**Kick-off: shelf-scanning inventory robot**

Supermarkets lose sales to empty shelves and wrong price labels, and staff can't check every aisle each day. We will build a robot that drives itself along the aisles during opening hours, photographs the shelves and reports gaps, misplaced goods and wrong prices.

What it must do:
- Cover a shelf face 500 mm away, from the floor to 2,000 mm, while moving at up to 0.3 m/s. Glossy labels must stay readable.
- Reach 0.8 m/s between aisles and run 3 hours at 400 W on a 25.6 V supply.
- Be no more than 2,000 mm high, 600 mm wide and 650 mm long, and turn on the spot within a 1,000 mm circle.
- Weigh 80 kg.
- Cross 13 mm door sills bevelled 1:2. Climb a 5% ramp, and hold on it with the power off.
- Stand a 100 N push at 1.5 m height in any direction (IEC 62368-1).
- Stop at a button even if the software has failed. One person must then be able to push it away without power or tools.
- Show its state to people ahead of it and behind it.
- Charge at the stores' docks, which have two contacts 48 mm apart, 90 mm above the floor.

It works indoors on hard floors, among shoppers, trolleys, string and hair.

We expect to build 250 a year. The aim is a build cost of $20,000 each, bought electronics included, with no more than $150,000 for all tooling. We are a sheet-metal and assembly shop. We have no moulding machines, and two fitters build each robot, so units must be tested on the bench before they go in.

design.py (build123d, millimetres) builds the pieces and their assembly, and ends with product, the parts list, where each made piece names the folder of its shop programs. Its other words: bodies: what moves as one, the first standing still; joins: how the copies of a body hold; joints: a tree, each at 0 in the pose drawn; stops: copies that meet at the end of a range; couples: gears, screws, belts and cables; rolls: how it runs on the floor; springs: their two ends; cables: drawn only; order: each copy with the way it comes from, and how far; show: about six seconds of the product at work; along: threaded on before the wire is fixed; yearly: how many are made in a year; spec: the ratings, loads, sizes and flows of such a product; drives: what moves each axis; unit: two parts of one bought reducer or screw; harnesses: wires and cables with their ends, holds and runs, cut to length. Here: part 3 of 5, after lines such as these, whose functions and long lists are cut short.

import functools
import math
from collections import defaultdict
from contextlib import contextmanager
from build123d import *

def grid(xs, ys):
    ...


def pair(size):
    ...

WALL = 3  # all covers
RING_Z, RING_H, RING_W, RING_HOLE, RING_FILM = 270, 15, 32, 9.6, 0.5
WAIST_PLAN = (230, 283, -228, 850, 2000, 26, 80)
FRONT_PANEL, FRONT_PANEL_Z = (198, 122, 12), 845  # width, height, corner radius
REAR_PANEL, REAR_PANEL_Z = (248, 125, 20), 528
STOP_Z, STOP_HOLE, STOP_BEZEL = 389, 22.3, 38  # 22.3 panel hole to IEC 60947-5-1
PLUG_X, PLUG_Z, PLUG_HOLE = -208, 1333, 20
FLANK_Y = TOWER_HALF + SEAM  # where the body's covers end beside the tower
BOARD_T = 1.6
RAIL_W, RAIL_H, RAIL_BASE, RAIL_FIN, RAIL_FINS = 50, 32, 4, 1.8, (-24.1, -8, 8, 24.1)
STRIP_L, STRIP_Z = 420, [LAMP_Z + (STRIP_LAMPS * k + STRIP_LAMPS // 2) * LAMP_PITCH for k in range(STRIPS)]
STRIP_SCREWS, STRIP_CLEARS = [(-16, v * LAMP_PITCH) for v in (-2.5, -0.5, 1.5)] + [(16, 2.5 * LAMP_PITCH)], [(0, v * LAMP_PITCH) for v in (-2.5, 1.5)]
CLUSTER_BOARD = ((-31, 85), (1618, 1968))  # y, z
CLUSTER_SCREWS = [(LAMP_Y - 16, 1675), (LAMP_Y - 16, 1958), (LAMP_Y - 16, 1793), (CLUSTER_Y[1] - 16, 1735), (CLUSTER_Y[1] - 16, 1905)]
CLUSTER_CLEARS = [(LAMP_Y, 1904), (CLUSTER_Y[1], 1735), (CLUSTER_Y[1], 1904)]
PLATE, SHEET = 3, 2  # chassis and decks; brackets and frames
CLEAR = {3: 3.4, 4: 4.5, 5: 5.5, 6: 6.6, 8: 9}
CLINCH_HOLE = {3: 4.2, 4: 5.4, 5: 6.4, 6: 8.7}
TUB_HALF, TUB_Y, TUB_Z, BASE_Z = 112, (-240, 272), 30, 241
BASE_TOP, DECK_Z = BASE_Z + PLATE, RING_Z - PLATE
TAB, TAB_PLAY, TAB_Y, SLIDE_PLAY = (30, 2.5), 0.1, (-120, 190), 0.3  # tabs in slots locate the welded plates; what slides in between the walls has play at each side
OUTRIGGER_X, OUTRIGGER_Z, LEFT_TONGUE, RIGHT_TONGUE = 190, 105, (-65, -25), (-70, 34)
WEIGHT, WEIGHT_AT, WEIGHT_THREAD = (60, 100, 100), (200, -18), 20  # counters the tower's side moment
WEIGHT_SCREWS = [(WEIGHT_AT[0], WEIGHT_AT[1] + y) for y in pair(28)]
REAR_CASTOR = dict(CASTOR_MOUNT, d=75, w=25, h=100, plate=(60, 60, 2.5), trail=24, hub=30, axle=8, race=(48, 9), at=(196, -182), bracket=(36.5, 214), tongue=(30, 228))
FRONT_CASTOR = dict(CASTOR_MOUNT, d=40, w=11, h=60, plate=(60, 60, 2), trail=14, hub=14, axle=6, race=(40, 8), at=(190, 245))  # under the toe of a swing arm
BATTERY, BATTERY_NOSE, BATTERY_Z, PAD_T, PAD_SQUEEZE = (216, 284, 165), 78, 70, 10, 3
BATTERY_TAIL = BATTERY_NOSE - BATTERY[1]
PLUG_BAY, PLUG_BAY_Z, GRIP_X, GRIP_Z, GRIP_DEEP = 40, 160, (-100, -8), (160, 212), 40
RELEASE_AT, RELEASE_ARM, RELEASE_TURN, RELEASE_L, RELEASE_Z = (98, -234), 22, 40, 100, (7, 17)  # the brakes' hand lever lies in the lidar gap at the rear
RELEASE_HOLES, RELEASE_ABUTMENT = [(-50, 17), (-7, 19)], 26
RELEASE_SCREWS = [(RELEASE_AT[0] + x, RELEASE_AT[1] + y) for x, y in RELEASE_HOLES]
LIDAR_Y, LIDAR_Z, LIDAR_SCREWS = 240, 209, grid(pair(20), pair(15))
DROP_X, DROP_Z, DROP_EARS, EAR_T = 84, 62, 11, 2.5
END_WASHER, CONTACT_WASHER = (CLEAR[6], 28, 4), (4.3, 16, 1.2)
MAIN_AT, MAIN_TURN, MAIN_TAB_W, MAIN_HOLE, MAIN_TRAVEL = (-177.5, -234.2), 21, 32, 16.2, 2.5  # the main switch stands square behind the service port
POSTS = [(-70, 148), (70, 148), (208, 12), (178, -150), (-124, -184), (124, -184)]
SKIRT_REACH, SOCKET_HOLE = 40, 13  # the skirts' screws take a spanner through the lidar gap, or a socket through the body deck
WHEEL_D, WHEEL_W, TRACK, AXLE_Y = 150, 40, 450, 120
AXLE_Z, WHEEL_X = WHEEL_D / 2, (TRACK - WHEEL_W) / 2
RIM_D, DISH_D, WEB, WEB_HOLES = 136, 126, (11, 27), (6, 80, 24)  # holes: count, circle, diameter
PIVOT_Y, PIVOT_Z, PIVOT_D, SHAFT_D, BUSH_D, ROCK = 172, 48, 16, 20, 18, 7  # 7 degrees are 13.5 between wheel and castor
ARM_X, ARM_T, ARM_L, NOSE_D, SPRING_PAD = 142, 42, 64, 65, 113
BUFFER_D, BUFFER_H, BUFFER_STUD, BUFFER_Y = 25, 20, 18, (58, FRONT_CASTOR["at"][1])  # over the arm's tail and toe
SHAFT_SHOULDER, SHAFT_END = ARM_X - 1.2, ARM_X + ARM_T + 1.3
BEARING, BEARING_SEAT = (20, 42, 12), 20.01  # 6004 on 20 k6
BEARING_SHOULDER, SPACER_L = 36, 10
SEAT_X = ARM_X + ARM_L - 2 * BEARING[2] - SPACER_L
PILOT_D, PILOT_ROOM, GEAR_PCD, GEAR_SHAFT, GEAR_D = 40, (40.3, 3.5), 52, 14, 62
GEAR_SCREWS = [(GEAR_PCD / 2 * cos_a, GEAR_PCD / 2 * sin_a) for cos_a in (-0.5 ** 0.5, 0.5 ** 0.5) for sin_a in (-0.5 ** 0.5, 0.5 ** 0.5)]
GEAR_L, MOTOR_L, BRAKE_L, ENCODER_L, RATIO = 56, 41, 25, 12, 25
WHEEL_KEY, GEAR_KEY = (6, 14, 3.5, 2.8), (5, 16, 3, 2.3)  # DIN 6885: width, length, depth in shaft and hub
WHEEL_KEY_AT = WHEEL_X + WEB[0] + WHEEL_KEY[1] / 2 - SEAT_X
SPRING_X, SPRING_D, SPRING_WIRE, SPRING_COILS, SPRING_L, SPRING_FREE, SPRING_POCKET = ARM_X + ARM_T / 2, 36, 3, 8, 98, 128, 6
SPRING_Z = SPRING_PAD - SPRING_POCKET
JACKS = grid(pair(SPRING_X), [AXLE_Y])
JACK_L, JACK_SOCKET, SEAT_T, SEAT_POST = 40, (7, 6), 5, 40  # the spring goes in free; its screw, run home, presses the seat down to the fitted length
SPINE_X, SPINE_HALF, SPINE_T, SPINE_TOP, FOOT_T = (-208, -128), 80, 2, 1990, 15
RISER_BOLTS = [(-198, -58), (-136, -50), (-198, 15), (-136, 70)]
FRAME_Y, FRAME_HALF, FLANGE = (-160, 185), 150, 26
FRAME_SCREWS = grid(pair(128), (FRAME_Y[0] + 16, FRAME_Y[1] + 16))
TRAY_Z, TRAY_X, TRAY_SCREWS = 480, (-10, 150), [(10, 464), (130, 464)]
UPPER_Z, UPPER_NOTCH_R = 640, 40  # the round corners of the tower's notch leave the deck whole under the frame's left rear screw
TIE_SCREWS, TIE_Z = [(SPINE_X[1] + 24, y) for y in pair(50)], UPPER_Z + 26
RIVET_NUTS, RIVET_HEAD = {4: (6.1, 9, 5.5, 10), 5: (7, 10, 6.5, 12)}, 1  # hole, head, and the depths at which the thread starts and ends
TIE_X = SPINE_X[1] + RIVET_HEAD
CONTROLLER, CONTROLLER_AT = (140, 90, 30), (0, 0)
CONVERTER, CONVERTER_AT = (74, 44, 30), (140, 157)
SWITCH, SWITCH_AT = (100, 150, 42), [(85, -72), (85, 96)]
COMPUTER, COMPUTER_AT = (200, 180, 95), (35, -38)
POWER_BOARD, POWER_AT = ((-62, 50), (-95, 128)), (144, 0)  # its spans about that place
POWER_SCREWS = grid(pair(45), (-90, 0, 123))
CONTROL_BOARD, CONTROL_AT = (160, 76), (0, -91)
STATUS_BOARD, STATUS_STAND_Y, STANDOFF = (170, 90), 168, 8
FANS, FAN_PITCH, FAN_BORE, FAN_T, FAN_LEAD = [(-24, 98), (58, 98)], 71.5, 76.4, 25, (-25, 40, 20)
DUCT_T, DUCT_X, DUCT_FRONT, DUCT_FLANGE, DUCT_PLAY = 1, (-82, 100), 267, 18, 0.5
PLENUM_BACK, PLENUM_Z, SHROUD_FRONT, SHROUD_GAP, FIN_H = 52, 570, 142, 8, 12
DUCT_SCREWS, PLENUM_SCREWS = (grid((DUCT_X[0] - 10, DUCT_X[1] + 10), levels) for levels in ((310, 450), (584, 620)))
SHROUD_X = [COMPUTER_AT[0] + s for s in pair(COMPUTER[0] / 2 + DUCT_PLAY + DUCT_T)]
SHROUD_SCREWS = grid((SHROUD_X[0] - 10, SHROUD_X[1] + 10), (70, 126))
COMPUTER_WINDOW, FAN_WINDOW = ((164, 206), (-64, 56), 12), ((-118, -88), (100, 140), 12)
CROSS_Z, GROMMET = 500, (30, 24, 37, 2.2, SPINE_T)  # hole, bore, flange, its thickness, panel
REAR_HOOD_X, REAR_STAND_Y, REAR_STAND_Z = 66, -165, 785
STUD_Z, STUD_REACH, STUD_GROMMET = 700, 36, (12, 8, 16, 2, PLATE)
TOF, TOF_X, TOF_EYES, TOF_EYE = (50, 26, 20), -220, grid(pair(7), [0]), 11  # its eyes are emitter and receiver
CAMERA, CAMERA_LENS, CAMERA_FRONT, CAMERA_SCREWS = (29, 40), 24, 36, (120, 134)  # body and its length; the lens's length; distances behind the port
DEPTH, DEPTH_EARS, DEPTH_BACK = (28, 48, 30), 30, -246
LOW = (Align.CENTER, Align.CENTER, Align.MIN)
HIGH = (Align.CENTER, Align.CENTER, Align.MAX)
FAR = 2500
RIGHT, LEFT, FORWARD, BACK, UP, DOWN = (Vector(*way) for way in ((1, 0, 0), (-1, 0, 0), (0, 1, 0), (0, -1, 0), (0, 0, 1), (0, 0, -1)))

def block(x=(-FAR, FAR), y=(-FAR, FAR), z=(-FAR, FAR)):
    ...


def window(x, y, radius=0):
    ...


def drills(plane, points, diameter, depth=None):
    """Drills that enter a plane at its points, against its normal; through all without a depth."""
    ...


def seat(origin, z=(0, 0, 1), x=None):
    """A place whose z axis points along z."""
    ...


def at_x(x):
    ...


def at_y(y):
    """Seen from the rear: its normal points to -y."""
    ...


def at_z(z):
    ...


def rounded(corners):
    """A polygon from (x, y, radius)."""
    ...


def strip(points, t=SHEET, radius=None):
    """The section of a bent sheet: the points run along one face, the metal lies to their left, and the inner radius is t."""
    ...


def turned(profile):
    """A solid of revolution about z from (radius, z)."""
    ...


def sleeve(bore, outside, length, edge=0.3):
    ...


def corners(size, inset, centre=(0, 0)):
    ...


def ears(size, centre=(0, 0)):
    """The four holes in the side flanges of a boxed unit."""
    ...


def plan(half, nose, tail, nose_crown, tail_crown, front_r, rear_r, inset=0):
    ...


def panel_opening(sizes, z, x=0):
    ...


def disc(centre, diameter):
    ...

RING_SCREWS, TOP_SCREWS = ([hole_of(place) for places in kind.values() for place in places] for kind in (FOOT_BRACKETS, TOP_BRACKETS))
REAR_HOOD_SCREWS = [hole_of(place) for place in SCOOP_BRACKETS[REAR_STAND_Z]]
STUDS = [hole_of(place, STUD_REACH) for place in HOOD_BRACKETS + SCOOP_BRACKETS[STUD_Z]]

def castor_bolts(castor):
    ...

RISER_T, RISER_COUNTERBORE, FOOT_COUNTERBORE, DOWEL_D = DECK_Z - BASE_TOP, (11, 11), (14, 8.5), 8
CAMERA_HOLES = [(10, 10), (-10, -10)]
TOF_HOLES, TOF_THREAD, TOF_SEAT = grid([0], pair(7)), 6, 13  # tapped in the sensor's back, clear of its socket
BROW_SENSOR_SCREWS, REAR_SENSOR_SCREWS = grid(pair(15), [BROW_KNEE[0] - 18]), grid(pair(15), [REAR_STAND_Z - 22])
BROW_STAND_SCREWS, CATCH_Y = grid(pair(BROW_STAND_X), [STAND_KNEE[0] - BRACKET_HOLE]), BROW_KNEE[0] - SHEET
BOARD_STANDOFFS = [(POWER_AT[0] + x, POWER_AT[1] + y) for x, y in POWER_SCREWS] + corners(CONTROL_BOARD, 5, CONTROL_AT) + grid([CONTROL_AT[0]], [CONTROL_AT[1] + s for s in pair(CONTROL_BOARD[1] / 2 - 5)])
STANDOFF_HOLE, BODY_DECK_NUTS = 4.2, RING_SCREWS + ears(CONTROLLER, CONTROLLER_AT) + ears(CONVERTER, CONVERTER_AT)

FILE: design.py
def frame_panel(y, openings):
    top = UPPER_Z - PLATE
    with BuildPart() as panel:
        extrude(Plane.YZ * strip([(y + FLANGE, top), (y, top), (y, RING_Z), (y + FLANGE, RING_Z)]), amount=FRAME_HALF, both=True)
        for x, z in openings:
            extrude(Plane.XZ * window(x, z, 14), amount=FAR, both=True, mode=Mode.SUBTRACT)
        add(drills(at_z(top), FRAME_SCREWS, CLINCH_HOLE[5], SHEET) + drills(at_z(RING_Z + SHEET), FRAME_SCREWS, CLEAR[5] + 0.3, SHEET), mode=Mode.SUBTRACT)
        add(drills(Plane.XZ, TRAY_SCREWS, CLEAR[5] + 0.3), mode=Mode.SUBTRACT)
    return panel.part


def make_front_frame():
    """It is the intake duct's rear wall; the air passes through its window into the plenum."""
    with BuildPart() as panel:
        add(frame_panel(FRAME_Y[1], [((DUCT_X[0] + 4, DUCT_X[1] - 4), (PLENUM_Z + 2, UPPER_Z - 16))]))
        add(drills(Plane.XZ, DUCT_SCREWS, CLINCH_HOLE[4]) + drills(Plane.XZ, PLENUM_SCREWS, CLEAR[4]), mode=Mode.SUBTRACT)
    return panel.part


def hat_section(foot, crown):
    """From above: flanges at one y, and the wall between its sides at another."""
    left, right = DUCT_X
    points = [(left - DUCT_FLANGE, foot), (left, foot), (left, crown), (right, crown), (right, foot), (right + DUCT_FLANGE, foot)]
    return strip(points if crown > foot else points[::-1], DUCT_T)


def make_intake_duct():
    low, high = RING_Z + DUCT_PLAY, UPPER_Z - PLATE - DUCT_PLAY
    with BuildPart() as duct:
        extrude(at_z(low) * hat_section(FRAME_Y[1] + SHEET, DUCT_FRONT), amount=high - low)
        for z in (low, high):  # round the frame's flanges
            add(block(y=(0, FRAME_Y[1] + FLANGE + 1), z=[z + s for s in pair(2 * SHEET)]), mode=Mode.SUBTRACT)
        add(drills(Plane.XZ, DUCT_SCREWS + PLENUM_SCREWS, CLEAR[4]) + drills(Plane.XZ, TRAY_SCREWS[:1], SOCKET_HOLE), mode=Mode.SUBTRACT)
    return duct.part


def make_fan_plenum():
    floor, front = PLENUM_Z - DUCT_T, FRAME_Y[1] - DUCT_PLAY
    with BuildPart() as plenum:
        extrude(at_z(PLENUM_Z) * hat_section(FRAME_Y[1], PLENUM_BACK), amount=UPPER_Z - PLATE - DUCT_PLAY - PLENUM_Z)
        extrude(at_x(sum(DUCT_X) / 2) * strip([(front, floor), (PLENUM_BACK, floor), (PLENUM_BACK, PLENUM_Z + 10)], DUCT_T), amount=(DUCT_X[1] - DUCT_X[0]) / 2 - DUCT_T - DUCT_PLAY, both=True)
        add(drills(Plane.XZ, PLENUM_SCREWS, CLINCH_HOLE[4]), mode=Mode.SUBTRACT)
    return plenum.part


def make_cooling_shroud():
    (left, right), (rear, nose) = SHROUD_X, (COMPUTER_AT[1] + s for s in pair(COMPUTER[1] / 2))
    foot, top, end = UPPER_Z + DUCT_T, UPPER_Z + COMPUTER[2] + SHROUD_GAP + DUCT_T, SHROUD_FRONT - 2 * DUCT_T
    with BuildPart() as shroud:
        extrude(at_y(end) * strip([(right + DUCT_FLANGE, foot), (right, foot), (right, top), (left, top), (left, foot), (left - DUCT_FLANGE, foot)], DUCT_T), amount=end - rear)
        add(block(y=(-FAR, nose + DUCT_PLAY), z=(0, UPPER_Z + COMPUTER[2] - FIN_H - 1)), mode=Mode.SUBTRACT)  # leaves the computer's sockets free
        extrude(at_x(COMPUTER_AT[0]) * strip([(SHROUD_FRONT, UPPER_Z + DUCT_PLAY), (SHROUD_FRONT, top), (end - 10, top)], DUCT_T), amount=COMPUTER[0] / 2 - DUCT_T, both=True)
        for x, _ in FANS:
            extrude(at_y(end) * panel_opening((10, 2 * FAN_LEAD[2] + 14, 4), UPPER_Z, x + FAN_LEAD[0]), amount=-10, mode=Mode.SUBTRACT)
        add(drills(Plane.XY, SHROUD_SCREWS, CLEAR[4]), mode=Mode.SUBTRACT)
    return shroud.part


def make_rear_frame():
    with BuildPart() as panel:
        add(frame_panel(FRAME_Y[0], [(pair(110), (305, 440))]))
        add(drills(Plane.XZ, corners(STATUS_BOARD, 5, (0, REAR_PANEL_Z)), STANDOFF_HOLE) + drills(at_z(UPPER_Z - PLATE), REAR_STAND_SCREWS, 9.5, SHEET), mode=Mode.SUBTRACT)
    return panel.part


def make_switch_tray():
    rear, front, low = FRAME_Y[0] + SHEET, FRAME_Y[1], TRAY_Z - FLANGE
    with BuildPart() as tray:
        extrude(at_x(TRAY_X[0]) * strip([(front, low), (front, TRAY_Z), (rear, TRAY_Z), (rear, low)]), amount=TRAY_X[1] - TRAY_X[0])
        for x, y in SWITCH_AT:
            extrude(panel_opening((80, 110, 12), y, x), amount=FAR, mode=Mode.SUBTRACT)
        add(drills(Plane.XZ, TRAY_SCREWS, CLINCH_HOLE[5]) + drills(Plane.XY, [p for at in SWITCH_AT for p in ears(SWITCH, at)], CLINCH_HOLE[4]), mode=Mode.SUBTRACT)
    return tray.part


FAN_SCREWS = [p for at in FANS for p in corners((FAN_PITCH, FAN_PITCH), 0, at)]
STATUS_STAND_SCREWS, REAR_STAND_SCREWS = grid(pair(70), [STATUS_STAND_Y - 15]), grid(pair(60), [REAR_STAND_Y + 18])
UPPER_DECK_NUTS = TOP_SCREWS + FAN_SCREWS + SHROUD_SCREWS + STATUS_STAND_SCREWS + REAR_STAND_SCREWS + BROW_SENSOR_SCREWS + BROW_STAND_SCREWS + ears(COMPUTER, COMPUTER_AT)


def make_upper_deck():
    with BuildPart() as deck:
        with BuildSketch(at_z(UPPER_Z)):
            add(plan(*WAIST_PLAN, WALL + 4))
            add(window((-FAR, SPINE_X[1] + 2), pair(FLANK_Y + 3), UPPER_NOTCH_R), mode=Mode.SUBTRACT)
            add([window(*COMPUTER_WINDOW), window(*FAN_WINDOW)], mode=Mode.SUBTRACT)
        extrude(amount=-PLATE)
        for points, diameter in ((FANS, FAN_BORE), (FRAME_SCREWS, CLEAR[5] + 0.3), (TIE_SCREWS, CLINCH_HOLE[5]), (STUDS, STUD_GROMMET[0]), (UPPER_DECK_NUTS, CLINCH_HOLE[4])):
            add(drills(Plane.XY, points, diameter), mode=Mode.SUBTRACT)
    return deck.part

def make_spine_tie():
    with BuildPart() as angle:
        extrude(Plane.XZ * strip([(TIE_X, TIE_Z + 12), (TIE_X, UPPER_Z), (TIE_SCREWS[0][0] + 12, UPPER_Z)], PLATE), amount=65, both=True)
        add(drills(Plane.XY, TIE_SCREWS, 6.5) + drills(Plane.YZ, [(y, TIE_Z) for _, y in TIE_SCREWS], 6.5), mode=Mode.SUBTRACT)  # play for the frame's tolerances
    return angle.part


def make_status_stand():
    with BuildPart() as stand:
        extrude(Plane.YZ * strip([(STATUS_STAND_Y - 24, UPPER_Z), (STATUS_STAND_Y, UPPER_Z), (STATUS_STAND_Y, FRONT_PANEL_Z + STATUS_BOARD[1] / 2 + 4)]), amount=STATUS_BOARD[0] / 2 + 4, both=True)
        extrude(Plane.XZ * window(pair(50), (UPPER_Z + 45, FRONT_PANEL_Z - 65), 14), amount=-FAR, mode=Mode.SUBTRACT)
        add(drills(Plane.XY, STATUS_STAND_SCREWS, CLEAR[4]) + drills(Plane.XZ, corners(STATUS_BOARD, 5, (0, FRONT_PANEL_Z)), STANDOFF_HOLE), mode=Mode.SUBTRACT)
    return stand.part


def make_rear_stand():
    """Carries the rear sensor and the top of the rear hood."""
    back = REAR_STAND_Y - SHEET
    with BuildPart() as stand:
        extrude(Plane.YZ * strip([(back - 32, REAR_STAND_Z - SHEET), (back, REAR_STAND_Z - SHEET), (back, UPPER_Z), (REAR_STAND_Y + 27, UPPER_Z)]), amount=REAR_HOOD_X + 16, both=True)
        extrude(Plane.XZ * window(pair(55), (UPPER_Z + 24, REAR_STAND_Z - 50), 12), amount=FAR, mode=Mode.SUBTRACT)
        add(drills(at_z(UPPER_Z + SHEET), REAR_STAND_SCREWS, CLEAR[4], SHEET) + drills(Plane.XZ, REAR_SENSOR_SCREWS, CLINCH_HOLE[4]), mode=Mode.SUBTRACT)
        add(drills(Plane.XY, REAR_HOOD_SCREWS, CLINCH_HOLE[4]), mode=Mode.SUBTRACT)
    return stand.part


# ---------------------------------------------------------------- pieces: bare boards
def bare_board(x, y, screws, clears=()):
    with BuildPart() as board:
        extrude(window(x, y), amount=BOARD_T)
        add(drills(Plane.XY, screws, 3.2) + drills(Plane.XY, clears, 9), mode=Mode.SUBTRACT)
    return board.part


LINK_NETS = ["+24V", "+24V", "DRIVE_ON", "RUN_ON", "DRIVE_SENSE", "GND", "GND", "STOP_A", "STOP_B", "DOCK_SENSE"]  # between power and control board
STOP_NETS, CONVERTER_NETS = ["COILS", "STOP_A", "COILS", "STOP_B"], ["+24V", "CONVERTER", "GND", "GND"]
ENABLE_NETS, MAIN_NETS = ["+24V", "BRAKES", "STOP_A", "STOP_B", "GND", "GND"], ["DOCK_TAP", "DOCK_ENABLE"]
# Each: x span, y span, screw holes, and holes that clear the rail's screws
POWER_OUTLINE = (*POWER_BOARD, POWER_SCREWS)
CONTROL_OUTLINE = (pair(CONTROL_BOARD[0] / 2), pair(CONTROL_BOARD[1] / 2), [(x - CONTROL_AT[0], y - CONTROL_AT[1]) for x, y in BOARD_STANDOFFS[6:]])
STATUS_OUTLINE = (pair(STATUS_BOARD[0] / 2), pair(STATUS_BOARD[1] / 2), corners(STATUS_BOARD, 5))
STRIP_OUTLINE = (pair(RAIL_W / 2), pair(STRIP_L / 2), STRIP_SCREWS, STRIP_CLEARS)
CLUSTER_OUTLINE = ((-CLUSTER_BOARD[0][1], -CLUSTER_BOARD[0][0]), (0, CLUSTER_BOARD[1][1] - CLUSTER_BOARD[1][0]), *([(-y, z - CLUSTER_BOARD[1][0]) for y, z in holes] for holes in (CLUSTER_SCREWS, CLUSTER_CLEARS)))


def make_power_board():
    return bare_board(*POWER_OUTLINE)


def make_control_board():
    return bare_board(*CONTROL_OUTLINE)


def make_status_board():
    return bare_board(*STATUS_OUTLINE)


def make_lamp_board():
    return bare_board(*STRIP_OUTLINE)


def make_cluster_board():
    return bare_board(*CLUSTER_OUTLINE)


# ---------------------------------------------------------------- bought: gearmotor; z = 0 at the gearbox's face
MOTOR_FACE, BRAKE_FACE, ENCODER_FACE = -GEAR_L, -GEAR_L - MOTOR_L, -GEAR_L - MOTOR_L - BRAKE_L


def make_gearbox_housing():
    with BuildPart() as housing:
        add(turned([(8.55, 3), (PILOT_D / 2, 3), (PILOT_D / 2, 0), (GEAR_D / 2, 0), (GEAR_D / 2, MOTOR_FACE), (26, MOTOR_FACE), (26, -19), (8.55, -19)]))
        add(drills(Plane.XY, GEAR_SCREWS, 5, 16), mode=Mode.SUBTRACT)
    return housing.part


def make_gearbox_carrier():
    """The planet carrier with the output shaft and its key."""
    with BuildPart() as carrier:
        add(turned([(0, 23), (6.5, 23), (6.99, 22.5), (6.99, 3.5), (8.5, 3.5), (8.5, -19.1), (25.5, -19.1), (25.5, MOTOR_FACE + 0.1), (5.5, MOTOR_FACE + 0.1), (5.5, -39), (0, -39)]))
        with BuildSketch(at_x(GEAR_SHAFT / 2 - GEAR_KEY[2])):
            with Locations((0, 13.5)):
                SlotOverall(GEAR_KEY[1], GEAR_KEY[0], rotation=90)
        extrude(amount=GEAR_KEY[0])
    return carrier.part


def make_motor_stator():
    front, back = MOTOR_FACE, BRAKE_FACE
    return turned([(4.05, front), (GEAR_D / 2, front), (GEAR_D / 2, back + 1), (GEAR_D / 2 - 1, back), (3.05, back), (3.05, back + 5), (19, back + 5), (19, front - 5), (4.05, front - 5)])


def make_motor_rotor():
    """Magnet drum, with the sun pinion in front and the shaft for brake and encoder behind."""
    front, back, tail = MOTOR_FACE - 5.2, BRAKE_FACE + 5.2, ENCODER_FACE - 8
    return turned([(0, -40), (5, -40), (5, MOTOR_FACE + 2), (4, MOTOR_FACE + 2), (4, front), (18.5, front), (18.5, back), (3, back), (3, tail), (0, tail)])


YOKE_Z, YOKE_ARM, YOKE_TURN = ENCODER_FACE + 6, 40, 10


def make_motor_brake():
    with BuildPart() as brake:
        add(turned([(3.1, BRAKE_FACE), (23, BRAKE_FACE), (23, BRAKE_FACE - 4), (21, BRAKE_FACE - 4), (21, BRAKE_FACE - 8), (23, BRAKE_FACE - 8), (23, ENCODER_FACE), (3.1, ENCODER_FACE)]))
        with Locations(*[seat((0, y, YOKE_Z), FORWARD) for y in pair(22)]):
            Cylinder(1.55, 8, mode=Mode.SUBTRACT)
    return brake.part


def make_brake_yoke():
    """The brake's hand release; tilted away from the motor, it lifts the armature."""
    with BuildPart() as yoke:
        with BuildSketch(at_z(YOKE_Z)):
            Circle(28)
            add(window((0, YOKE_ARM + 5), pair(5), 2))
            Circle(24, mode=Mode.SUBTRACT)
            add(window((-3, FAR), pair(FAR)), mode=Mode.INTERSECT)
            add(disc((YOKE_ARM, 0), 2.5), mode=Mode.SUBTRACT)
        extrude(amount=2, both=True)
        with Locations(*[seat((0, y, YOKE_Z), FORWARD) for y in pair(22.1)]):
            Cylinder(1.5, 8)
    return yoke.part


def make_release_base():
    """z = 0 on the deck, at the lever's pivot; the lever lies along -x."""
    low, high = RELEASE_Z
    with BuildPart() as base:
        extrude(window((-58, 10), (-8, RELEASE_ABUTMENT), 4), amount=PLATE)
        add(turned([(0, 0), (7, 0), (7, low), (4, low), (4, high), (7, high), (7, high + 2), (0, high + 2)]))
        add(block([s - RELEASE_ARM for s in pair(6)], (RELEASE_ABUTMENT - 6, RELEASE_ABUTMENT), (0, high)))
        with Locations(Pos(-12, 7.5), Rot(0, 0, RELEASE_TURN) * Pos(12, 7.5)):
            Cylinder(2.5, high, align=LOW)
        add(drills(Plane.XY, RELEASE_HOLES, CLEAR[4]) + drills(Plane.XZ, [(-RELEASE_ARM, (low + high) / 2)], 5.2), mode=Mode.SUBTRACT)
    return base.part


def make_release_lever():
    with BuildPart() as lever:
        with BuildSketch(at_z(RELEASE_Z[0])):
            add(window((-RELEASE_L, 16), pair(5), 3))
            Circle(8)
            Circle(4.05, mode=Mode.SUBTRACT)
        extrude(amount=RELEASE_Z[1] - RELEASE_Z[0])
    return lever.part


def make_motor_encoder():
    back = ENCODER_FACE - ENCODER_L
    return turned([(3.1, ENCODER_FACE), (21, ENCODER_FACE), (21, back + 1), (20, back), (0, back), (0, back + 3), (3.1, back + 3)])


def make_bearing_inner_ring():
    return sleeve(BEARING[0], 27, BEARING[2], 0.6)


def make_bearing_outer_ring():
    rim, wide = BEARING[1] / 2, BEARING[2]
    return turned([(13.55, 0.3), (17.5, 0.3), (17.5, 0), (rim - 0.6, 0), (rim, 0.6), (rim, wide - 0.6), (rim - 0.6, wide), (17.5, wide), (17.5, wide - 0.3), (13.55, wide - 0.3)])


def make_pivot_bush():
    return turned([(PIVOT_D / 2, -11), (BUSH_D / 2 - 0.45, -11), (BUSH_D / 2, -10.2), (BUSH_D / 2, 0), (12, 0), (12, 1), (PIVOT_D / 2 + 0.3, 1), (PIVOT_D / 2, 0.7)])


def make_wheel_key():
    with BuildPart() as key:
        with BuildSketch():
            SlotOverall(WHEEL_KEY[1], WHEEL_KEY[0])
        extrude(amount=WHEEL_KEY[0])
        chamfer(key.edges().group_by(Axis.Z)[0] + key.edges().group_by(Axis.Z)[-1], 0.3)
    return key.part


def make_buffer():
    return turned([(0, -BUFFER_STUD), (3, -BUFFER_STUD), (3, 0), (BUFFER_D / 2, 0), (BUFFER_D / 2, BUFFER_H), (0, BUFFER_H)])


# ---------------------------------------------------------------- bought: castors; z = 0 on the plate, the wheel trails at -x
def castor_plate(c):
    t, floor = c["plate"][2], 2 * c["plate"][2] + c["race"][1]
    with BuildPart() as plate:
        with BuildSketch():
            RectangleRounded(*c["plate"][:2], 2 * t)
            with GridLocations(*c["pitch"], 2, 2):
                Circle(c["bolt"] / 2 + 0.1, mode=Mode.SUBTRACT)
        extrude(amount=-t)
        pin, race = c["axle"] / 2 + 1, -t - 0.45 * c["race"][1]
        add(turned([(0, -t), (0.36 * c["race"][0], -t), (0.46 * c["race"][0], race), (pin, race), (pin, -floor - 0.2), (pin + 2.4, -floor - 0.2), (pin, -floor - 2.4), (0, -floor - 2.4)]))
    return plate.part


def castor_fork(c):
    t, top, axle = c["plate"][2], -c["plate"][2] - c["race"][1], (-c["trail"], c["d"] / 2 - c["h"])
    half, race = c["hub"] / 2 + t, c["race"][0] / 2
    with BuildPart() as fork:
        extrude(Plane.YZ * strip([(half, -c["h"]), (half, top), (-half, top), (-half, -c["h"])], t), amount=c["d"], both=True)
        boss = 1.3 * c["axle"]
        side = rounded([(-race, top, 0), (axle[0] - boss - 3, axle[1] - boss, boss - 1), (axle[0] + 5, axle[1] - boss, boss - 1), (race, top - c["race"][1], 0), (race, top, 0)])
        extrude(Plane.XZ * side, amount=c["d"], both=True, mode=Mode.INTERSECT)
        with Locations((0, 0, top)):
            Cone(race, 0.92 * race, c["race"][1] / 2, align=LOW)
            Cylinder(c["axle"] / 2 + 1.1, 3 * c["race"][1], mode=Mode.SUBTRACT)
        extrude(Plane.XZ * disc(axle, c["axle"]), amount=half, both=True)
        for way in (-1, 1):  # bolt head and nut
            with BuildSketch(Plane((axle[0], way * half, axle[1]), (1, 0, 0), (0, way, 0))):
                RegularPolygon(0.8 * c["axle"], 6, major_radius=False)
            extrude(amount=0.65 * c["axle"])
    return fork.part


def castor_wheel(c):
    middle = Location((-c["trail"], 0, c["d"] / 2 - c["h"]), (90, 0, 0))
    with BuildPart() as wheel:
        with Locations(middle):
            Cylinder(c["d"] / 2, c["w"])
        fillet(wheel.edges().filter_by(GeomType.CIRCLE), 0.16 * c["w"])
        with Locations(*[middle * Pos(0, 0, z) for z in pair(c["w"] / 2)]):
            Cylinder(0.33 * c["d"], 0.6 * c["w"], mode=Mode.SUBTRACT)
        with Locations(middle):
            Cylinder(0.9 * c["axle"] + 2, c["hub"] - 0.4)
            Cylinder(c["axle"] / 2 + 0.1, 2 * c["hub"], mode=Mode.SUBTRACT)
    return wheel.part


def make_rear_castor_plate():
    return castor_plate(REAR_CASTOR)


def make_rear_castor_fork():
    return castor_fork(REAR_CASTOR)


def make_rear_castor_wheel():
    return castor_wheel(REAR_CASTOR)


def make_front_castor_plate():
    return castor_plate(FRONT_CASTOR)


FRONT_AXLE = (-FRONT_CASTOR["trail"], FRONT_CASTOR["d"] / 2 - FRONT_CASTOR["h"])  # x, z


def make_front_castor_fork():
    """The body between the twin wheels."""
    c, (x, z) = FRONT_CASTOR, FRONT_AXLE
    top, race = -c["plate"][2] - c["race"][1], c["race"][0] / 2
    with BuildPart() as fork:
        with BuildSketch(Plane.XZ):
            add(rounded([(4 - race, top, 0), (x - 10, z - 10, 4), (x + 10, z - 10, 4), (race - 4, top - 10, 0), (race - 4, top, 0)]))
            add([disc(FRONT_AXLE, c["axle"] + 0.2), window(pair(7), (top - 5, top - c["plate"][2]))], mode=Mode.SUBTRACT)
        extrude(amount=c["hub"] / 2 + 0.8, both=True)
        with Locations((0, 0, top)):
            Cone(race, 0.92 * race, c["race"][1] / 2, align=LOW)
            Cylinder(c["axle"] / 2 + 1.1, c["race"][1], mode=Mode.SUBTRACT)
    return fork.part


def make_front_castor_wheel():
    c, middle = FRONT_CASTOR, seat((FRONT_AXLE[0], 0, FRONT_AXLE[1]), FORWARD)
    outside = c["hub"] / 2 + 1 + c["w"]
    with BuildPart() as wheels:
        with Locations(*[middle * Pos(0, 0, z) for z in pair(outside - c["w"] / 2)]):
            Cylinder(c["d"] / 2, c["w"])
        fillet(wheels.edges().filter_by(GeomType.CIRCLE), 2)
        with Locations(*[middle * Pos(0, 0, z) for z in pair(outside)]):
            Cylinder(0.3 * c["d"], 4, mode=Mode.SUBTRACT)
        with Locations(middle):
            Cylinder(c["axle"] / 2, 2 * outside)
    return wheels.part


# ---------------------------------------------------------------- bought: electrics and sensors
RJ45 = (14, 13.5, 2)  # the socket's mouth, and the depth to its shroud


def socket(at, out, row, size=RJ45):
    return Plane(at, x_dir=row, z_dir=out) * block(pair(size[0] / 2), pair(size[1] / 2), (-size[2], 0))


def boxed_unit(size, sockets, fins=0):
    """A case on a base plate with two side flanges."""
    with BuildPart() as unit:
        with BuildSketch():
            RectangleRounded(size[0], size[1], 3)
        extrude(amount=size[2])
        with BuildSketch():
            RectangleRounded(size[0] + 24, size[1], 4)
            with Locations(*ears(size)):
                Circle(2.4, mode=Mode.SUBTRACT)
        extrude(amount=PLATE)
        if fins:
            with Locations((0, 0, size[2])):
                with GridLocations(10, 0, size[0] // 10 - 1, 1):
                    Box(6, size[1], fins, align=HIGH, mode=Mode.SUBTRACT)
        add(sockets, mode=Mode.SUBTRACT)
    return unit.part


# Sockets: mouth, way out, row, and the recess where it is not an RJ45
SWITCH_PORTS = [((-SWITCH[0] / 2, (k // 2 - 3.5) * 16, 13 + 18 * (k % 2)), LEFT, FORWARD) for k in range(16)]
SWITCH_SOCKETS = {"uplink": ((SWITCH[0] / 2, 0, 26), RIGHT, FORWARD), "power": ((SWITCH[0] / 2, -35, 20), RIGHT, FORWARD, (7.4, 7.4, 6.2))}
COMPUTER_SOCKETS = {
    "power": ((COMPUTER[0] / 2, 18, 45), RIGHT, FORWARD, (10, 10, 9.2)), "CAN": ((COMPUTER[0] / 2, 40, 45), RIGHT, FORWARD, (7.4, 7.4, 6.2)),
    "cameras": ((COMPUTER[0] / 2, -10, 45), RIGHT, FORWARD), "sensors": ((COMPUTER[0] / 2, 68, 45), RIGHT, FORWARD),
    "brow": ((COMPUTER[0] / 2, 68, 72), RIGHT, FORWARD), "rear": ((COMPUTER[0] / 2, -65, 72), RIGHT, FORWARD),
}
CONTROLLER_SOCKETS = {
    **{f"{name} {side}": ((side * x, CONTROLLER[1] / 2, 17), FORWARD, RIGHT, size) for side in (-1, 1) for name, x, size in (("motor", 54, (10, 10, 9.2)), ("brake", 36, (7.4, 7.4, 6.2)), ("encoder", 17, (16.4, 7.4, 6.2)))},
    "power": ((CONTROLLER[0] / 2 - 14, 10, CONTROLLER[2]), UP, FORWARD, (16, 8.6, 2)), "CAN": ((-30, -5, CONTROLLER[2]), UP, RIGHT, (7.4, 7.4, 6.2)),
    "enable": ((30, 30, CONTROLLER[2]), UP, RIGHT, (10.4, 7.4, 6.2)),
}
CONVERTER_SOCKET = ((10, -8, CONVERTER[2]), UP, RIGHT, (13.4, 4.4, 6.2))  # Micro-Fit 1x4: no other lead fits it, at either end
BATTERY_SOCKET = ((45, BATTERY_TAIL + PLUG_BAY / 2, PLUG_BAY_Z), UP, RIGHT, (36, 16.5, 2))
BMS_SOCKET = ((14, BATTERY_TAIL + PLUG_BAY / 2, PLUG_BAY_Z), UP, RIGHT, (7.4, 7.4, 6.2))
ISOLATOR_SOCKET = ((-75, BATTERY_TAIL, BATTERY_Z + 152), BACK, RIGHT, (6.2, 4.9, 4.6))
LIDAR_SOCKET = ((-25, 0, 14), LEFT, FORWARD)
CAMERA_SOCKET, DEPTH_SOCKET, TOF_SOCKET = ((0, 0, -CAMERA[1]), DOWN, FORWARD), ((0, 0, 0), DOWN, RIGHT), ((TOF[0] / 2, 0, TOF[2] / 2), RIGHT, UP)


def make_network_switch():
    return boxed_unit(SWITCH, [socket(*s) for s in (*SWITCH_PORTS, *SWITCH_SOCKETS.values())])


ANTENNAS = [(-COMPUTER[0] / 2, y, 60) for y in (-70, 20)]


def make_computer():
    with BuildPart() as computer:
        add(boxed_unit(COMPUTER, [socket(*s) for s in COMPUTER_SOCKETS.values()], FIN_H))
        with Locations(*[seat(at, LEFT) for at in ANTENNAS]):
            Cylinder(3.175, 6, align=LOW)  # SMA
    return computer.part


def make_antenna():
    with BuildPart() as antenna:
        Cylinder(4.5, 20, align=LOW)
        with Locations(seat((0, 0, 14), RIGHT)):
            Cone(4, 3, 110, align=LOW)
        Cylinder(3.175, 6.5, align=LOW, mode=Mode.SUBTRACT)
    return antenna.part


def make_motor_controller():
    return boxed_unit(CONTROLLER, [socket(*s) for s in CONTROLLER_SOCKETS.values()])


def make_converter():
    return boxed_unit(CONVERTER, [socket(*CONVERTER_SOCKET)])


def make_battery():
    """Its plugs stand in a bay at the rear, and each end has a sunk handle."""
    with BuildPart() as battery:
        add(block(pair(BATTERY[0] / 2), (BATTERY_TAIL, BATTERY_NOSE), (BATTERY_Z, BATTERY_Z + BATTERY[2])))
        fillet(battery.edges(), 5)
        add(block((0, FAR), (-FAR, BATTERY_TAIL + PLUG_BAY), (PLUG_BAY_Z, FAR)), mode=Mode.SUBTRACT)
        for end, inward in ((BATTERY_TAIL, 1), (BATTERY_NOSE, -1)):
            add(block(GRIP_X, (end, end + inward * GRIP_DEEP), GRIP_Z), mode=Mode.SUBTRACT)
            add(block(GRIP_X, (end, end + inward * 12), (GRIP_Z[1] - 20, GRIP_Z[1])))
        add([socket(*BATTERY_SOCKET), socket(*BMS_SOCKET), socket(*ISOLATOR_SOCKET)], mode=Mode.SUBTRACT)
    return battery.part


def make_lidar():
    with BuildPart() as lidar:
        with BuildSketch():
            RectangleRounded(50, 50, 4)
        extrude(amount=31)
        add(turned([(0, 31), (22, 31), (22, 38), (20, 58), (21, 58), (21, 68), (19, 70), (0, 70)]))  # scan plane 47 up
        add(drills(at_z(6), LIDAR_SCREWS, 3, 6) + [socket(*LIDAR_SOCKET)], mode=Mode.SUBTRACT)
    return lidar.part


def make_camera():
    with BuildPart() as camera:
        with BuildSketch():
            RectangleRounded(CAMERA[0], CAMERA[0], 2)
        extrude(amount=-CAMERA[1])
        add(turned([(0, 0), (6, 0), (6, 8), (7, 8), (7, CAMERA_LENS), (5.5, CAMERA_LENS), (4, CAMERA_LENS - 2), (0, CAMERA_LENS - 1)]))  # M12 lens
        add(drills(Plane.XY, CAMERA_HOLES, 3, 6) + [socket(*CAMERA_SOCKET)], mode=Mode.SUBTRACT)
    return camera.part


def make_shelf_depth_sensor():
    with BuildPart() as sensor:
        with BuildSketch():
            RectangleRounded(DEPTH[0], DEPTH[1], 3)
        extrude(amount=DEPTH[2])
        with BuildSketch():
            SlotCenterToCenter(2 * DEPTH_EARS, 11, rotation=90)
        extrude(amount=EAR_T)
        add(drills(Plane.XY, grid([0], pair(DEPTH_EARS)), CLEAR[3]) + drills(at_z(DEPTH[2]), grid([0], (-15, 0, 15)), 9, 1) + [socket(*DEPTH_SOCKET)], mode=Mode.SUBTRACT)
    return sensor.part


def make_navigation_sensor():
    with BuildPart() as sensor:
        with BuildSketch():
            RectangleRounded(TOF[0], TOF[1], 3)
        extrude(amount=TOF[2])
        add(drills(at_z(TOF_THREAD), TOF_HOLES, 3, TOF_THREAD) + drills(at_z(TOF[2]), TOF_EYES, TOF_EYE, 1) + [socket(*TOF_SOCKET)], mode=Mode.SUBTRACT)
    return sensor.part


SIDE_CAMERA_L = 30


def make_side_camera():
    return turned([(0, -1), (5, -1), (5.5, 0), (7, 0), (7, -SIDE_CAMERA_L), (0, -SIDE_CAMERA_L)])


def make_floor_sensor():
    with BuildPart() as sensor:
        Box(14, 24, 12, align=LOW)
        with BuildSketch():
            SlotCenterToCenter(2 * DROP_EARS, 8)
        extrude(amount=EAR_T)
        add(drills(Plane.XY, grid(pair(DROP_EARS), [0]), CLEAR[3]) + drills(at_y(-12), [(0, 7)], 7, 1), mode=Mode.SUBTRACT)
    return sensor.part


STOP_DEEP, STOP_TRAVEL, STOP_NUT = 44, 3, (22, 27, 4)


def make_stop_switch():
    """z = 0 on the cover; a steel button in a black guard ring."""
    rim = STOP_BEZEL / 2
    return turned([(0, -6), (8.1, -6), (8.1, 2), (rim - 6, 2), (rim - 4, 7), (rim - 1, 7), (rim, 5), (rim, 0), (11, 0), (11, -18), (10, -18), (10, -STOP_DEEP), (0, -STOP_DEEP)])


def make_stop_button():
    return turned([(0, -3), (8, -3), (8, 4.5), (6.5, 6), (0, 6.5)])


def make_stop_switch_nut():
    return hexagon_nut(*STOP_NUT)


MAIN_BARREL, MAIN_THREAD, MAIN_DEEP, MAIN_HEAD, MAIN_BUTTON, MAIN_PROUD = 16, 15, 26, (18, 4), 12, 6
MAIN_TABS, MAIN_POLES, MAIN_TAB_L, MAIN_NUT_Z = (-4, 0, 4), pair(3), 7, (-2, -5)


def make_main_switch():
    with BuildPart() as body:
        Cylinder(MAIN_HEAD[0] / 2, MAIN_HEAD[1], align=LOW)
        chamfer(body.edges().sort_by(Axis.Z)[-1], 0.8)
        Cylinder(MAIN_BARREL / 2, MAIN_THREAD, align=HIGH)
        Cylinder(MAIN_BARREL / 2 - 1, MAIN_DEEP, align=HIGH)
        with Locations(*[(x, y, -MAIN_DEEP) for x, y in grid(MAIN_TABS, MAIN_POLES)]):
            Box(0.5, 2.8, MAIN_TAB_L, align=HIGH)
        add(drills(Plane.YZ, grid(MAIN_POLES, [2 - MAIN_DEEP - MAIN_TAB_L]), 1.2), mode=Mode.SUBTRACT)
        add(drills(at_z(MAIN_HEAD[1]), [(0, 0)], MAIN_BUTTON + 0.2, MAIN_TRAVEL + 2.6), mode=Mode.SUBTRACT)
    return body.part


def make_main_button():
    with BuildPart() as button:
        with Locations((0, 0, MAIN_HEAD[1] - 2.5)):
            Cylinder(MAIN_BUTTON / 2, 2.5 + MAIN_PROUD, align=LOW)
        fillet(button.edges().sort_by(Axis.Z)[-1], 0.25)
    return button.part


def make_main_switch_nut():
    with BuildPart() as nut:
        with Locations((0, 0, MAIN_NUT_Z[1])):
            add(hexagon_nut(MAIN_BARREL + 0.08, MAIN_HEAD[0], MAIN_NUT_Z[0] - MAIN_NUT_Z[1]))
    return nut.part


def make_fan_frame():
    with BuildPart() as frame:
        with BuildSketch():
            RectangleRounded(80, 80, 3.5)
            Circle(FAN_BORE / 2, mode=Mode.SUBTRACT)
            with GridLocations(FAN_PITCH, FAN_PITCH, 2, 2):
                Circle(2.15, mode=Mode.SUBTRACT)
        extrude(amount=FAN_T)
        with BuildSketch():  # motor base on four struts
            Circle(17.5)
            Rectangle(FAN_BORE + 1, 4)
            Rectangle(4, FAN_BORE + 1)
        extrude(amount=3)
        Cylinder(4, 15, align=LOW)
    return frame.part


def make_fan_rotor():
    with BuildPart() as rotor:
        add(turned([(0, 15.1), (4.05, 15.1), (4.05, 3.4), (17.5, 3.4), (17.5, 23), (16, 24.5), (0, 24.5)]))
        with Locations((0, 0, 14)):
            with PolarLocations(24, 7):
                Box(23, 22, 1.2, rotation=(50, 0, 0))
    return rotor.part


# ---------------------------------------------------------------- bought: small parts and fasteners
def grommet(hole, bore, flange, lip, t):
    with BuildPart() as ring:
        with Locations((0, 0, lip / 2), (0, 0, -t - lip / 2)):
            Cylinder(flange / 2, lip)
        fillet(ring.edges(), 0.4 * lip)
        Cylinder(hole / 2, t, align=HIGH)
        Hole(bore / 2)
        fillet(ring.edges().filter_by(GeomType.CIRCLE).filter_by(lambda e: abs(2 * e.radius - bore) < 0.01), 0.2 * lip)
    return ring.part


def make_cable_grommet():
    return grommet(*GROMMET)


def make_stud_grommet():
    return grommet(*STUD_GROMMET)


def make_hole_plug(panel):
    r = PLUG_HOLE / 2
    with BuildPart() as plug:
        add(turned([(0, 1.5), (r, 1.4), (r + 2, 0.8), (r + 2, 0), (r - 0.05, 0), (r - 0.05, -panel), (r + 0.4, -panel - 0.8), (r - 0.5, -8.5), (r - 1.25, -8.5), (r - 1.25, 0), (0, 0)]))
        with Locations((0, 0, -0.8)):
            with PolarLocations(r, 6):
                Box(6, 2, 9, align=HIGH, mode=Mode.SUBTRACT)
    return plug.part


def make_lamp_lens():
    return turned([(4.5, 0), (9, 0), (11, 11), (11, 12), (0, 12), (0, 4), (4.5, 4)])


MOUNT_H = 8


def make_tie_mount():
    """A saddle whose bridge runs along x, the way of the cable."""
    with BuildPart() as mount:
        Box(19, 19, 2, align=LOW)
        Box(14, 6, MOUNT_H, align=LOW)
        add(block(pair(4), z=(2, MOUNT_H - 2)), mode=Mode.SUBTRACT)
    return mount.part


def hexagon_nut(d, flats, height):
    with BuildPart() as nut:
        with BuildSketch():
            RegularPolygon(flats / 2, 6, major_radius=False)
            Circle(d / 2, mode=Mode.SUBTRACT)
        extrude(amount=height)
    return nut.part


HEADS = {"ISO7380": {3: (5.7, 1.65, 2), 4: (7.6, 2.2, 2.5), 5: (9.5, 2.75, 3), 6: (10.5, 3.3, 4), 8: (14, 4.4, 5)},
         "ISO4762": {4: (7, 4, 3), 5: (8.5, 5, 4), 6: (10, 6, 5), 8: (13, 8, 6)}, "ISO10642": {4: (8.96, 2.48, 2.5)}}  # diameter, height, key


def make_screw(standard, d, length):
    across, high, key = HEADS[standard][d]
    r, R = d / 2, across / 2
    head = {"ISO7380": [(r, 0), (R, 0), (R, 0.15 * high), (0.85 * R, 0.55 * high), (0.45 * R, high)], "ISO4762": [(r, 0), (R, 0), (R, 0.9 * high), (0.9 * R, high)], "ISO10642": [(r, -high), (R, 0)]}[standard]
    with BuildPart() as screw:
        add(turned([(0, -length), (r - 0.4, -length), (r, 0.4 - length), *head, (0, head[-1][1])]))
        with BuildSketch(at_z(head[-1][1])):
            RegularPolygon(key / 2, 6, major_radius=False)
        extrude(amount=-0.55 * high, mode=Mode.SUBTRACT)
    return screw.part


def make_hexagon_screw(d, length):
    flats, high = {4: (7, 2.8)}[d]
    with BuildPart() as screw:
        with BuildSketch():
            RegularPolygon(flats / 2, 6, major_radius=False)
        extrude(amount=high)
        add(turned([(0, -length), (d / 2 - 0.4, -length), (d / 2, 0.4 - length), (d / 2, 0), (0, 0)]))
    return screw.part


SEMS, SEMS_SPRING, SEMS_WASHER = (3, 8), (6.2, 0.8), (7, 0.5)  # thread and length; diameter and thickness of its two washers
SEMS_STACK = SEMS_SPRING[1] + SEMS_WASHER[1]


def make_sems_screw():
    # Its captive spring washer and plain washer are drawn pressed flat and as one with it
    with BuildPart() as screw:
        with Locations((0, 0, SEMS_STACK)):
            add(make_screw(BUTTON, *SEMS))
            Cylinder(SEMS_SPRING[0] / 2, SEMS_SPRING[1], align=HIGH)
        Cylinder(SEMS_WASHER[0] / 2, SEMS_WASHER[1], align=LOW)
    return screw.part


def make_clinch_nut(d):
    body, high = {3: (6.3, 1.5), 4: (7.9, 2), 5: (8.7, 2), 6: (11, 4)}[d]
    return turned([(d / 2, -0.9), (CLINCH_HOLE[d] / 2, -0.9), (CLINCH_HOLE[d] / 2, 0), (body / 2, 0), (body / 2, high), (d / 2, high)])


CLINCH_RING = (CLINCH_HOLE[4] + 0.1, 0.7)  # diameter and height; drawn without its teeth and the undercut that the sheet flows into


def make_clinch_lock_nut():
    with BuildPart() as nut:
        add(make_clinch_nut(4))
        add(make_tube(4, CLINCH_RING[0], -CLINCH_RING[1]))
    return nut.part


def make_rivet_nut(d):
    # Swelled to its hole, but drawn without the bulge behind the wall
    hole, head, start, end = RIVET_NUTS[d]
    return turned([(d / 2 + 0.3, -start), (d / 2, -start), (d / 2, -end), (hole / 2, -end), (hole / 2, 0), (head / 2, 0), (head / 2, RIVET_HEAD), (d / 2 + 0.3, RIVET_HEAD)])


def make_lock_nut(d):
    flats, hexagon, height = {4: (7, 3.2, 5), 6: (10, 5.2, 7)}[d]
    with BuildPart() as nut:
        add(hexagon_nut(d, flats, hexagon))
        add(turned([(d / 2, hexagon), (0.47 * flats, hexagon), (0.4 * flats, height), (d / 2, height)]))
    return nut.part


def make_tube(bore, outside, height):
    """Washers and standoffs."""
    return turned([(bore / 2, 0), (outside / 2, 0), (outside / 2, height), (bore / 2, height)])


def make_dowel():
    r = DOWEL_D / 2
    return turned([(0, 0), (r - 0.5, 0), (r, 1.5), (r, 28.5), (r - 0.5, 30), (0, 30)])


# ---------------------------------------------------------------- putting it together
PLACES, BODIES, JOINS, ORDER, JOINTS, SCREWS = defaultdict(list), defaultdict(list, chassis=[]), [], [], [], {}
BENCHES, BASE_TIES = [ORDER], {}
HERE, STANCE = Location(), Rot(0, 0, 90)
SIDES = {"right": 1, "left": -1}
BUTTON, CAP, SUNK, HEXAGON = "ISO7380", "ISO4762", "ISO10642", "ISO4017"


def listed(vector):
    """A point or direction of the robot, in the assembly's frame."""
    return [round(v, 4) + 0 for v in (STANCE * Pos(*vector)).position]


def copy(name, place=HERE, body="chassis"):
    PLACES[name].append(place)
    BODIES[body].append(f"{name}-{len(PLACES[name])}")
    return BODIES[body][-1]


def step(labels, *moves):
    """The moves lead from the place outward."""
    way = {"path": [listed(move) for move in moves]} if len(moves) > 1 else {"from": listed(moves[0].normalized()), "travel": round(moves[0].length, 1)} if moves else {}
    BENCHES[-1].append({"put": labels, **way})


def put(name, places=HERE, *moves, body="chassis", **joins):
    """One step; each further word names a join and the copy that it is made to."""
    labels = [copy(name, place, body) for place in (places if isinstance(places, list) else [places])]
    step(labels, *moves)
    JOINS.extend([label, other, kind] for label in labels for kind, other in joins.items())
    return labels[0]


def fit(name, plane, points=((0, 0),), travel=30, beyond=(), **words):
    """Copies that stand on a plane and come down its normal."""
    return put(name, [plane.location * Pos(*point) for point in points], plane.z_dir * travel, *beyond, **words)


def screws(standard, d, length, plane, points=((0, 0),), sunk=0, locked=True, **words):
    """Screws without a lock nut carry a dry nylon patch, which doesn't craze the plastics."""
    name = {BUTTON: "Button screw", CAP: "Cap screw", SUNK: "Countersunk screw", HEXAGON: "Hexagon screw"}[standard] + f" M{d}x{length}" + " with thread lock" * locked
    SCREWS[name] = (standard, d, length)
    return fit(name, plane, points, length + sunk + 2, **words)


def sems_screws(plane, points):
    """For sensors in plastic cases: the thread is bare, and a captive spring washer keeps the screw tight as the plastic settles."""
    return fit("Sems screw M3x8", plane, points, SEMS[1] + 2)


def clinch(d, sheet, plane, points=((0, 0),), locking=False):
    """Nuts pressed into a sheet, on the side away from the screws' heads. Screws that bear on ABS are bare, and run in self-locking ones."""
    fit(f"Clinch {'lock ' * locking}nut M{d}", plane, points, 8, press=sheet)
    return sheet


def tie(host, at, normal, along, across=4):
    """Sticks a mount on a piece, and ties a bundle of that size to it."""
    mount = fit("Tie mount", Plane(at, x_dir=along, z_dir=normal), travel=12, glue=host)
    return {"tie": mount, "at": listed(Vector(at) + normal * (MOUNT_H + across / 2 + 0.3)), "along": listed(along)}


def facing(way, level, points):
    """A plane across a main axis, and points on it from their other two coordinates."""
    k = [abs(v) for v in way].index(1)
    plane = Plane(way * level * sum(way), z_dir=way)
    return plane, [tuple(plane.to_local_coords(Vector(*point[:k], level, *point[k:])))[:2] for point in points]


@contextmanager
def group(name, *moves):
    BENCHES[-1].append({"group": name, "steps": []})
    BENCHES.append(BENCHES[-1][-1]["steps"])
    yield
    BENCHES.pop()
    step(["@" + name], *moves)


def nutted(name, place, nut, move, locking=True):
    """A bracket that gets its M4 clinch nut on the bench."""
    with group(f"{name.lower()} {len(PLACES[name]) + 1}", move):
        bracket = clinch(4, put(name, place), Plane(place * nut), locking=locking)
    return bracket


def hinge(name, on, at, axis, **words):
    JOINTS.append({"name": name, "type": "hinge", "on": on, "moves": name, "at": listed(at), "axis": listed(axis), **words})


def slide(name, on, at, axis, travel):
    JOINTS.append({"name": name, "type": "slide", "on": on, "moves": name, "at": listed(at), "axis": listed(axis), "range": list(travel)})


def weld_chassis():
    floor, walls = put("Tub floor"), []
    for hand, side in SIDES.items():
        walls.append(put("Tub wall", Pos(side * (TUB_HALF - PLATE / 2), 0), RIGHT * side * 50, weld=floor))
        put(f"{hand.title()} outrigger", HERE, RIGHT * side * 100, weld=walls[-1])
        for name, y in (("Rear castor bracket", REAR_CASTOR["at"][1]), ("Buffer bracket", BUFFER_Y[1])):
            put(name, seat((0, y, 0), x=RIGHT * side), RIGHT * side * 100, weld=walls[-1])
    across = [put("Cross shaft", seat((0, PIVOT_Y, PIVOT_Z), RIGHT), RIGHT * 310), put("Battery tray", HERE, UP * 220)]
    with group("base deck", UP * 40):
        deck = put("Base deck")
        clinch(6, deck, *facing(DOWN, BASE_Z, POSTS + RISER_BOLTS + JACKS))
        clinch(4, deck, *facing(DOWN, BASE_Z, RELEASE_SCREWS))
    put("Main switch tab", HERE, BACK * 40, weld=deck)
    JOINS.extend([piece, wall, "weld"] for piece in (*across, deck) for wall in walls)
    JOINS.extend([deck, f"{hand.title()} outrigger-1", "weld"] for hand in SIDES)

def fit_counterweight():
    put("Counterweight", Pos(*WEIGHT_AT, OUTRIGGER_Z + PLATE), RIGHT * 100)
    screws(CAP, 8, 20, *facing(DOWN, OUTRIGGER_Z, WEIGHT_SCREWS))


def fit_castor(end, castor, hand, side, on, way):
    """Gives the places of its bolts."""
    name, place = f"{hand} {end.lower()} castor", seat((side * castor["at"][0], castor["at"][1], castor["h"]), x=FORWARD)
    step([copy(f"{end} castor {part}", place, body) for part, body in (("plate", on), ("fork", name), ("wheel", name + " wheel"))], way)
    hinge(name, on, place.position, UP)
    hinge(name + " wheel", name, place.position + Vector(0, -castor["trail"], castor["d"] / 2 - castor["h"]), LEFT)
    return [(side * x, castor["at"][1] + y) for x, y in castor_bolts(castor)]


def fit_rear_castor(hand, side):
    castor = REAR_CASTOR
    bolts = fit_castor("Rear", castor, hand, side, "chassis", RIGHT * side * 150)
    screws(BUTTON, castor["bolt"], 16, *facing(DOWN, castor["h"] - castor["plate"][2], bolts), locked=False, sunk=12, beyond=(BACK * 100,))
    fit(f"Lock nut M{castor['bolt']}", *facing(UP, castor["h"] + PLATE, bolts), travel=16)


def fit_front_castor(hand, side, arm):
    castor = FRONT_CASTOR
    bolts = fit_castor("Front", castor, hand, side, arm, DOWN * 40)
    screws(BUTTON, castor["bolt"], 16, *facing(DOWN, castor["h"] - castor["plate"][2], bolts), body=arm)


def fit_drive(hand, side):
    arm, wheel, rotor, yoke, out = f"{hand} suspension", f"{hand} wheel", f"{hand} rotor", f"{hand} brake yoke", RIGHT * side
    on_axle = lambda x: Plane((side * x, AXLE_Y, AXLE_Z), x_dir=UP, z_dir=out)
    on_pivot = lambda x, way=1: Plane((side * x, PIVOT_Y, PIVOT_Z), z_dir=out * way)
    hinge(arm, "chassis", on_pivot(SPRING_X).origin, RIGHT, range=list(pair(ROCK)))
    hinge(wheel, arm, on_axle(TRACK / 2).origin, LEFT)
    hinge(rotor, arm, on_axle(ARM_X + MOTOR_FACE).origin, LEFT)
    hinge(yoke, arm, on_axle(ARM_X + YOKE_Z).origin, BACK * side, range=[0, YOKE_TURN])

    def bearing(x):
        inner, outer = copy("Bearing inner ring", on_axle(x).location, wheel), copy("Bearing outer ring", on_axle(x).location, arm)
        step([inner, outer], out * 70)
        JOINS.append([inner, axle, "press"])

    buffers, spring = grid([side * SPRING_X], BUFFER_Y), [(side * SPRING_X, AXLE_Y)]
    fit("Buffer", *facing(DOWN, OUTRIGGER_Z, buffers), travel=20, beyond=(out * 60,))
    fit("Lock nut M6", *facing(UP, OUTRIGGER_Z + PLATE, buffers), travel=20)
    with group(f"{hand} drive", out * 260):
        housing = put(f"{hand.title()} swing arm", body=arm)
        for plane in (on_pivot(ARM_X, -1), on_pivot(ARM_X + ARM_T)):
            fit("Pivot bush", plane, body=arm, press=housing)
        with group(f"{hand} axle", out * 80):
            axle = put("Axle", on_axle(SEAT_X).location, body=wheel)
            bearing(SEAT_X)
            fit("Inner spacer", on_axle(SEAT_X + BEARING[2]), travel=60, body=wheel)
            fit("Outer spacer", on_axle(SEAT_X + BEARING[2]), travel=60, body=arm)
            bearing(SEAT_X + BEARING[2] + SPACER_L)
        fit("Bearing retainer", on_axle(ARM_X + ARM_L), body=arm)
        parts = (("Gearbox housing", arm), ("Gearbox carrier", wheel), ("Motor stator", arm), ("Motor rotor", rotor), ("Motor brake", arm), ("Brake yoke", yoke), ("Motor encoder", arm))
        step([copy(name, on_axle(ARM_X).location, body) for name, body in parts], out * -40)
        screws(CAP, 5, 80, on_axle(ARM_X + ARM_L + SHEET), GEAR_SCREWS, body=arm)
        fit_front_castor(hand, side, arm)
        fit("Suspension spring", *facing(UP, SPRING_Z, spring), travel=50)
        fit("Spring seat", *facing(UP, SPRING_Z + SPRING_L, spring), travel=SEAT_POST + 10)
    fit("End washer", on_pivot(SHAFT_END))
    screws(BUTTON, 6, 16, on_pivot(SHAFT_END + END_WASHER[2]))
    fit("Inner spacer", on_axle(ARM_X + ARM_L), body=wheel)
    put("Wheel key", seat((side * (SEAT_X + WHEEL_KEY_AT), AXLE_Y, AXLE_Z + BEARING[0] / 2 - WHEEL_KEY[2]), x=RIGHT), UP * 20, body=wheel)
    with group(wheel, out * 50):
        hub, tyre = put("Wheel hub", on_axle(WHEEL_X).location, body=wheel), copy("Tyre", on_axle(WHEEL_X).location, wheel)
        BENCHES[-1].append({"put": [tyre], "in_place": "poured"})  # injected round the hub in its mould
        JOINS.append([tyre, hub, "overmould"])
    fit("End washer", on_axle(WHEEL_X + WEB[1]), body=wheel)
    screws(BUTTON, 6, 16, on_axle(WHEEL_X + WEB[1] + END_WASHER[2]), body=wheel)
    screws(BUTTON, 6, JACK_L, at_z(BASE_TOP), spring)


def clinch_between_walls(plate, points):
    for side in SIDES.values():
        clinch(5, plate, *facing(LEFT * side, side * (TUB_HALF - PLATE - SLIDE_PLAY - SHEET), points))


FLOOR_SENSORS = [Plane((x, TUB_Y[1], DROP_Z), x_dir=LEFT, z_dir=FORWARD) for x in pair(DROP_X)]
LIDAR = Pos(0, LIDAR_Y, LIDAR_Z)


def fit_switch(kind, plane, nut_depth, travel):
    button = f"{kind.lower()} button"
    step([copy(f"{kind} switch", plane.location), copy(f"{kind} button", plane.location, button)], plane.z_dir * 60)
    fit(f"{kind} switch nut", plane.offset(-nut_depth), travel=-50)
    slide(button, "chassis", plane.origin, -plane.z_dir, (0, travel))
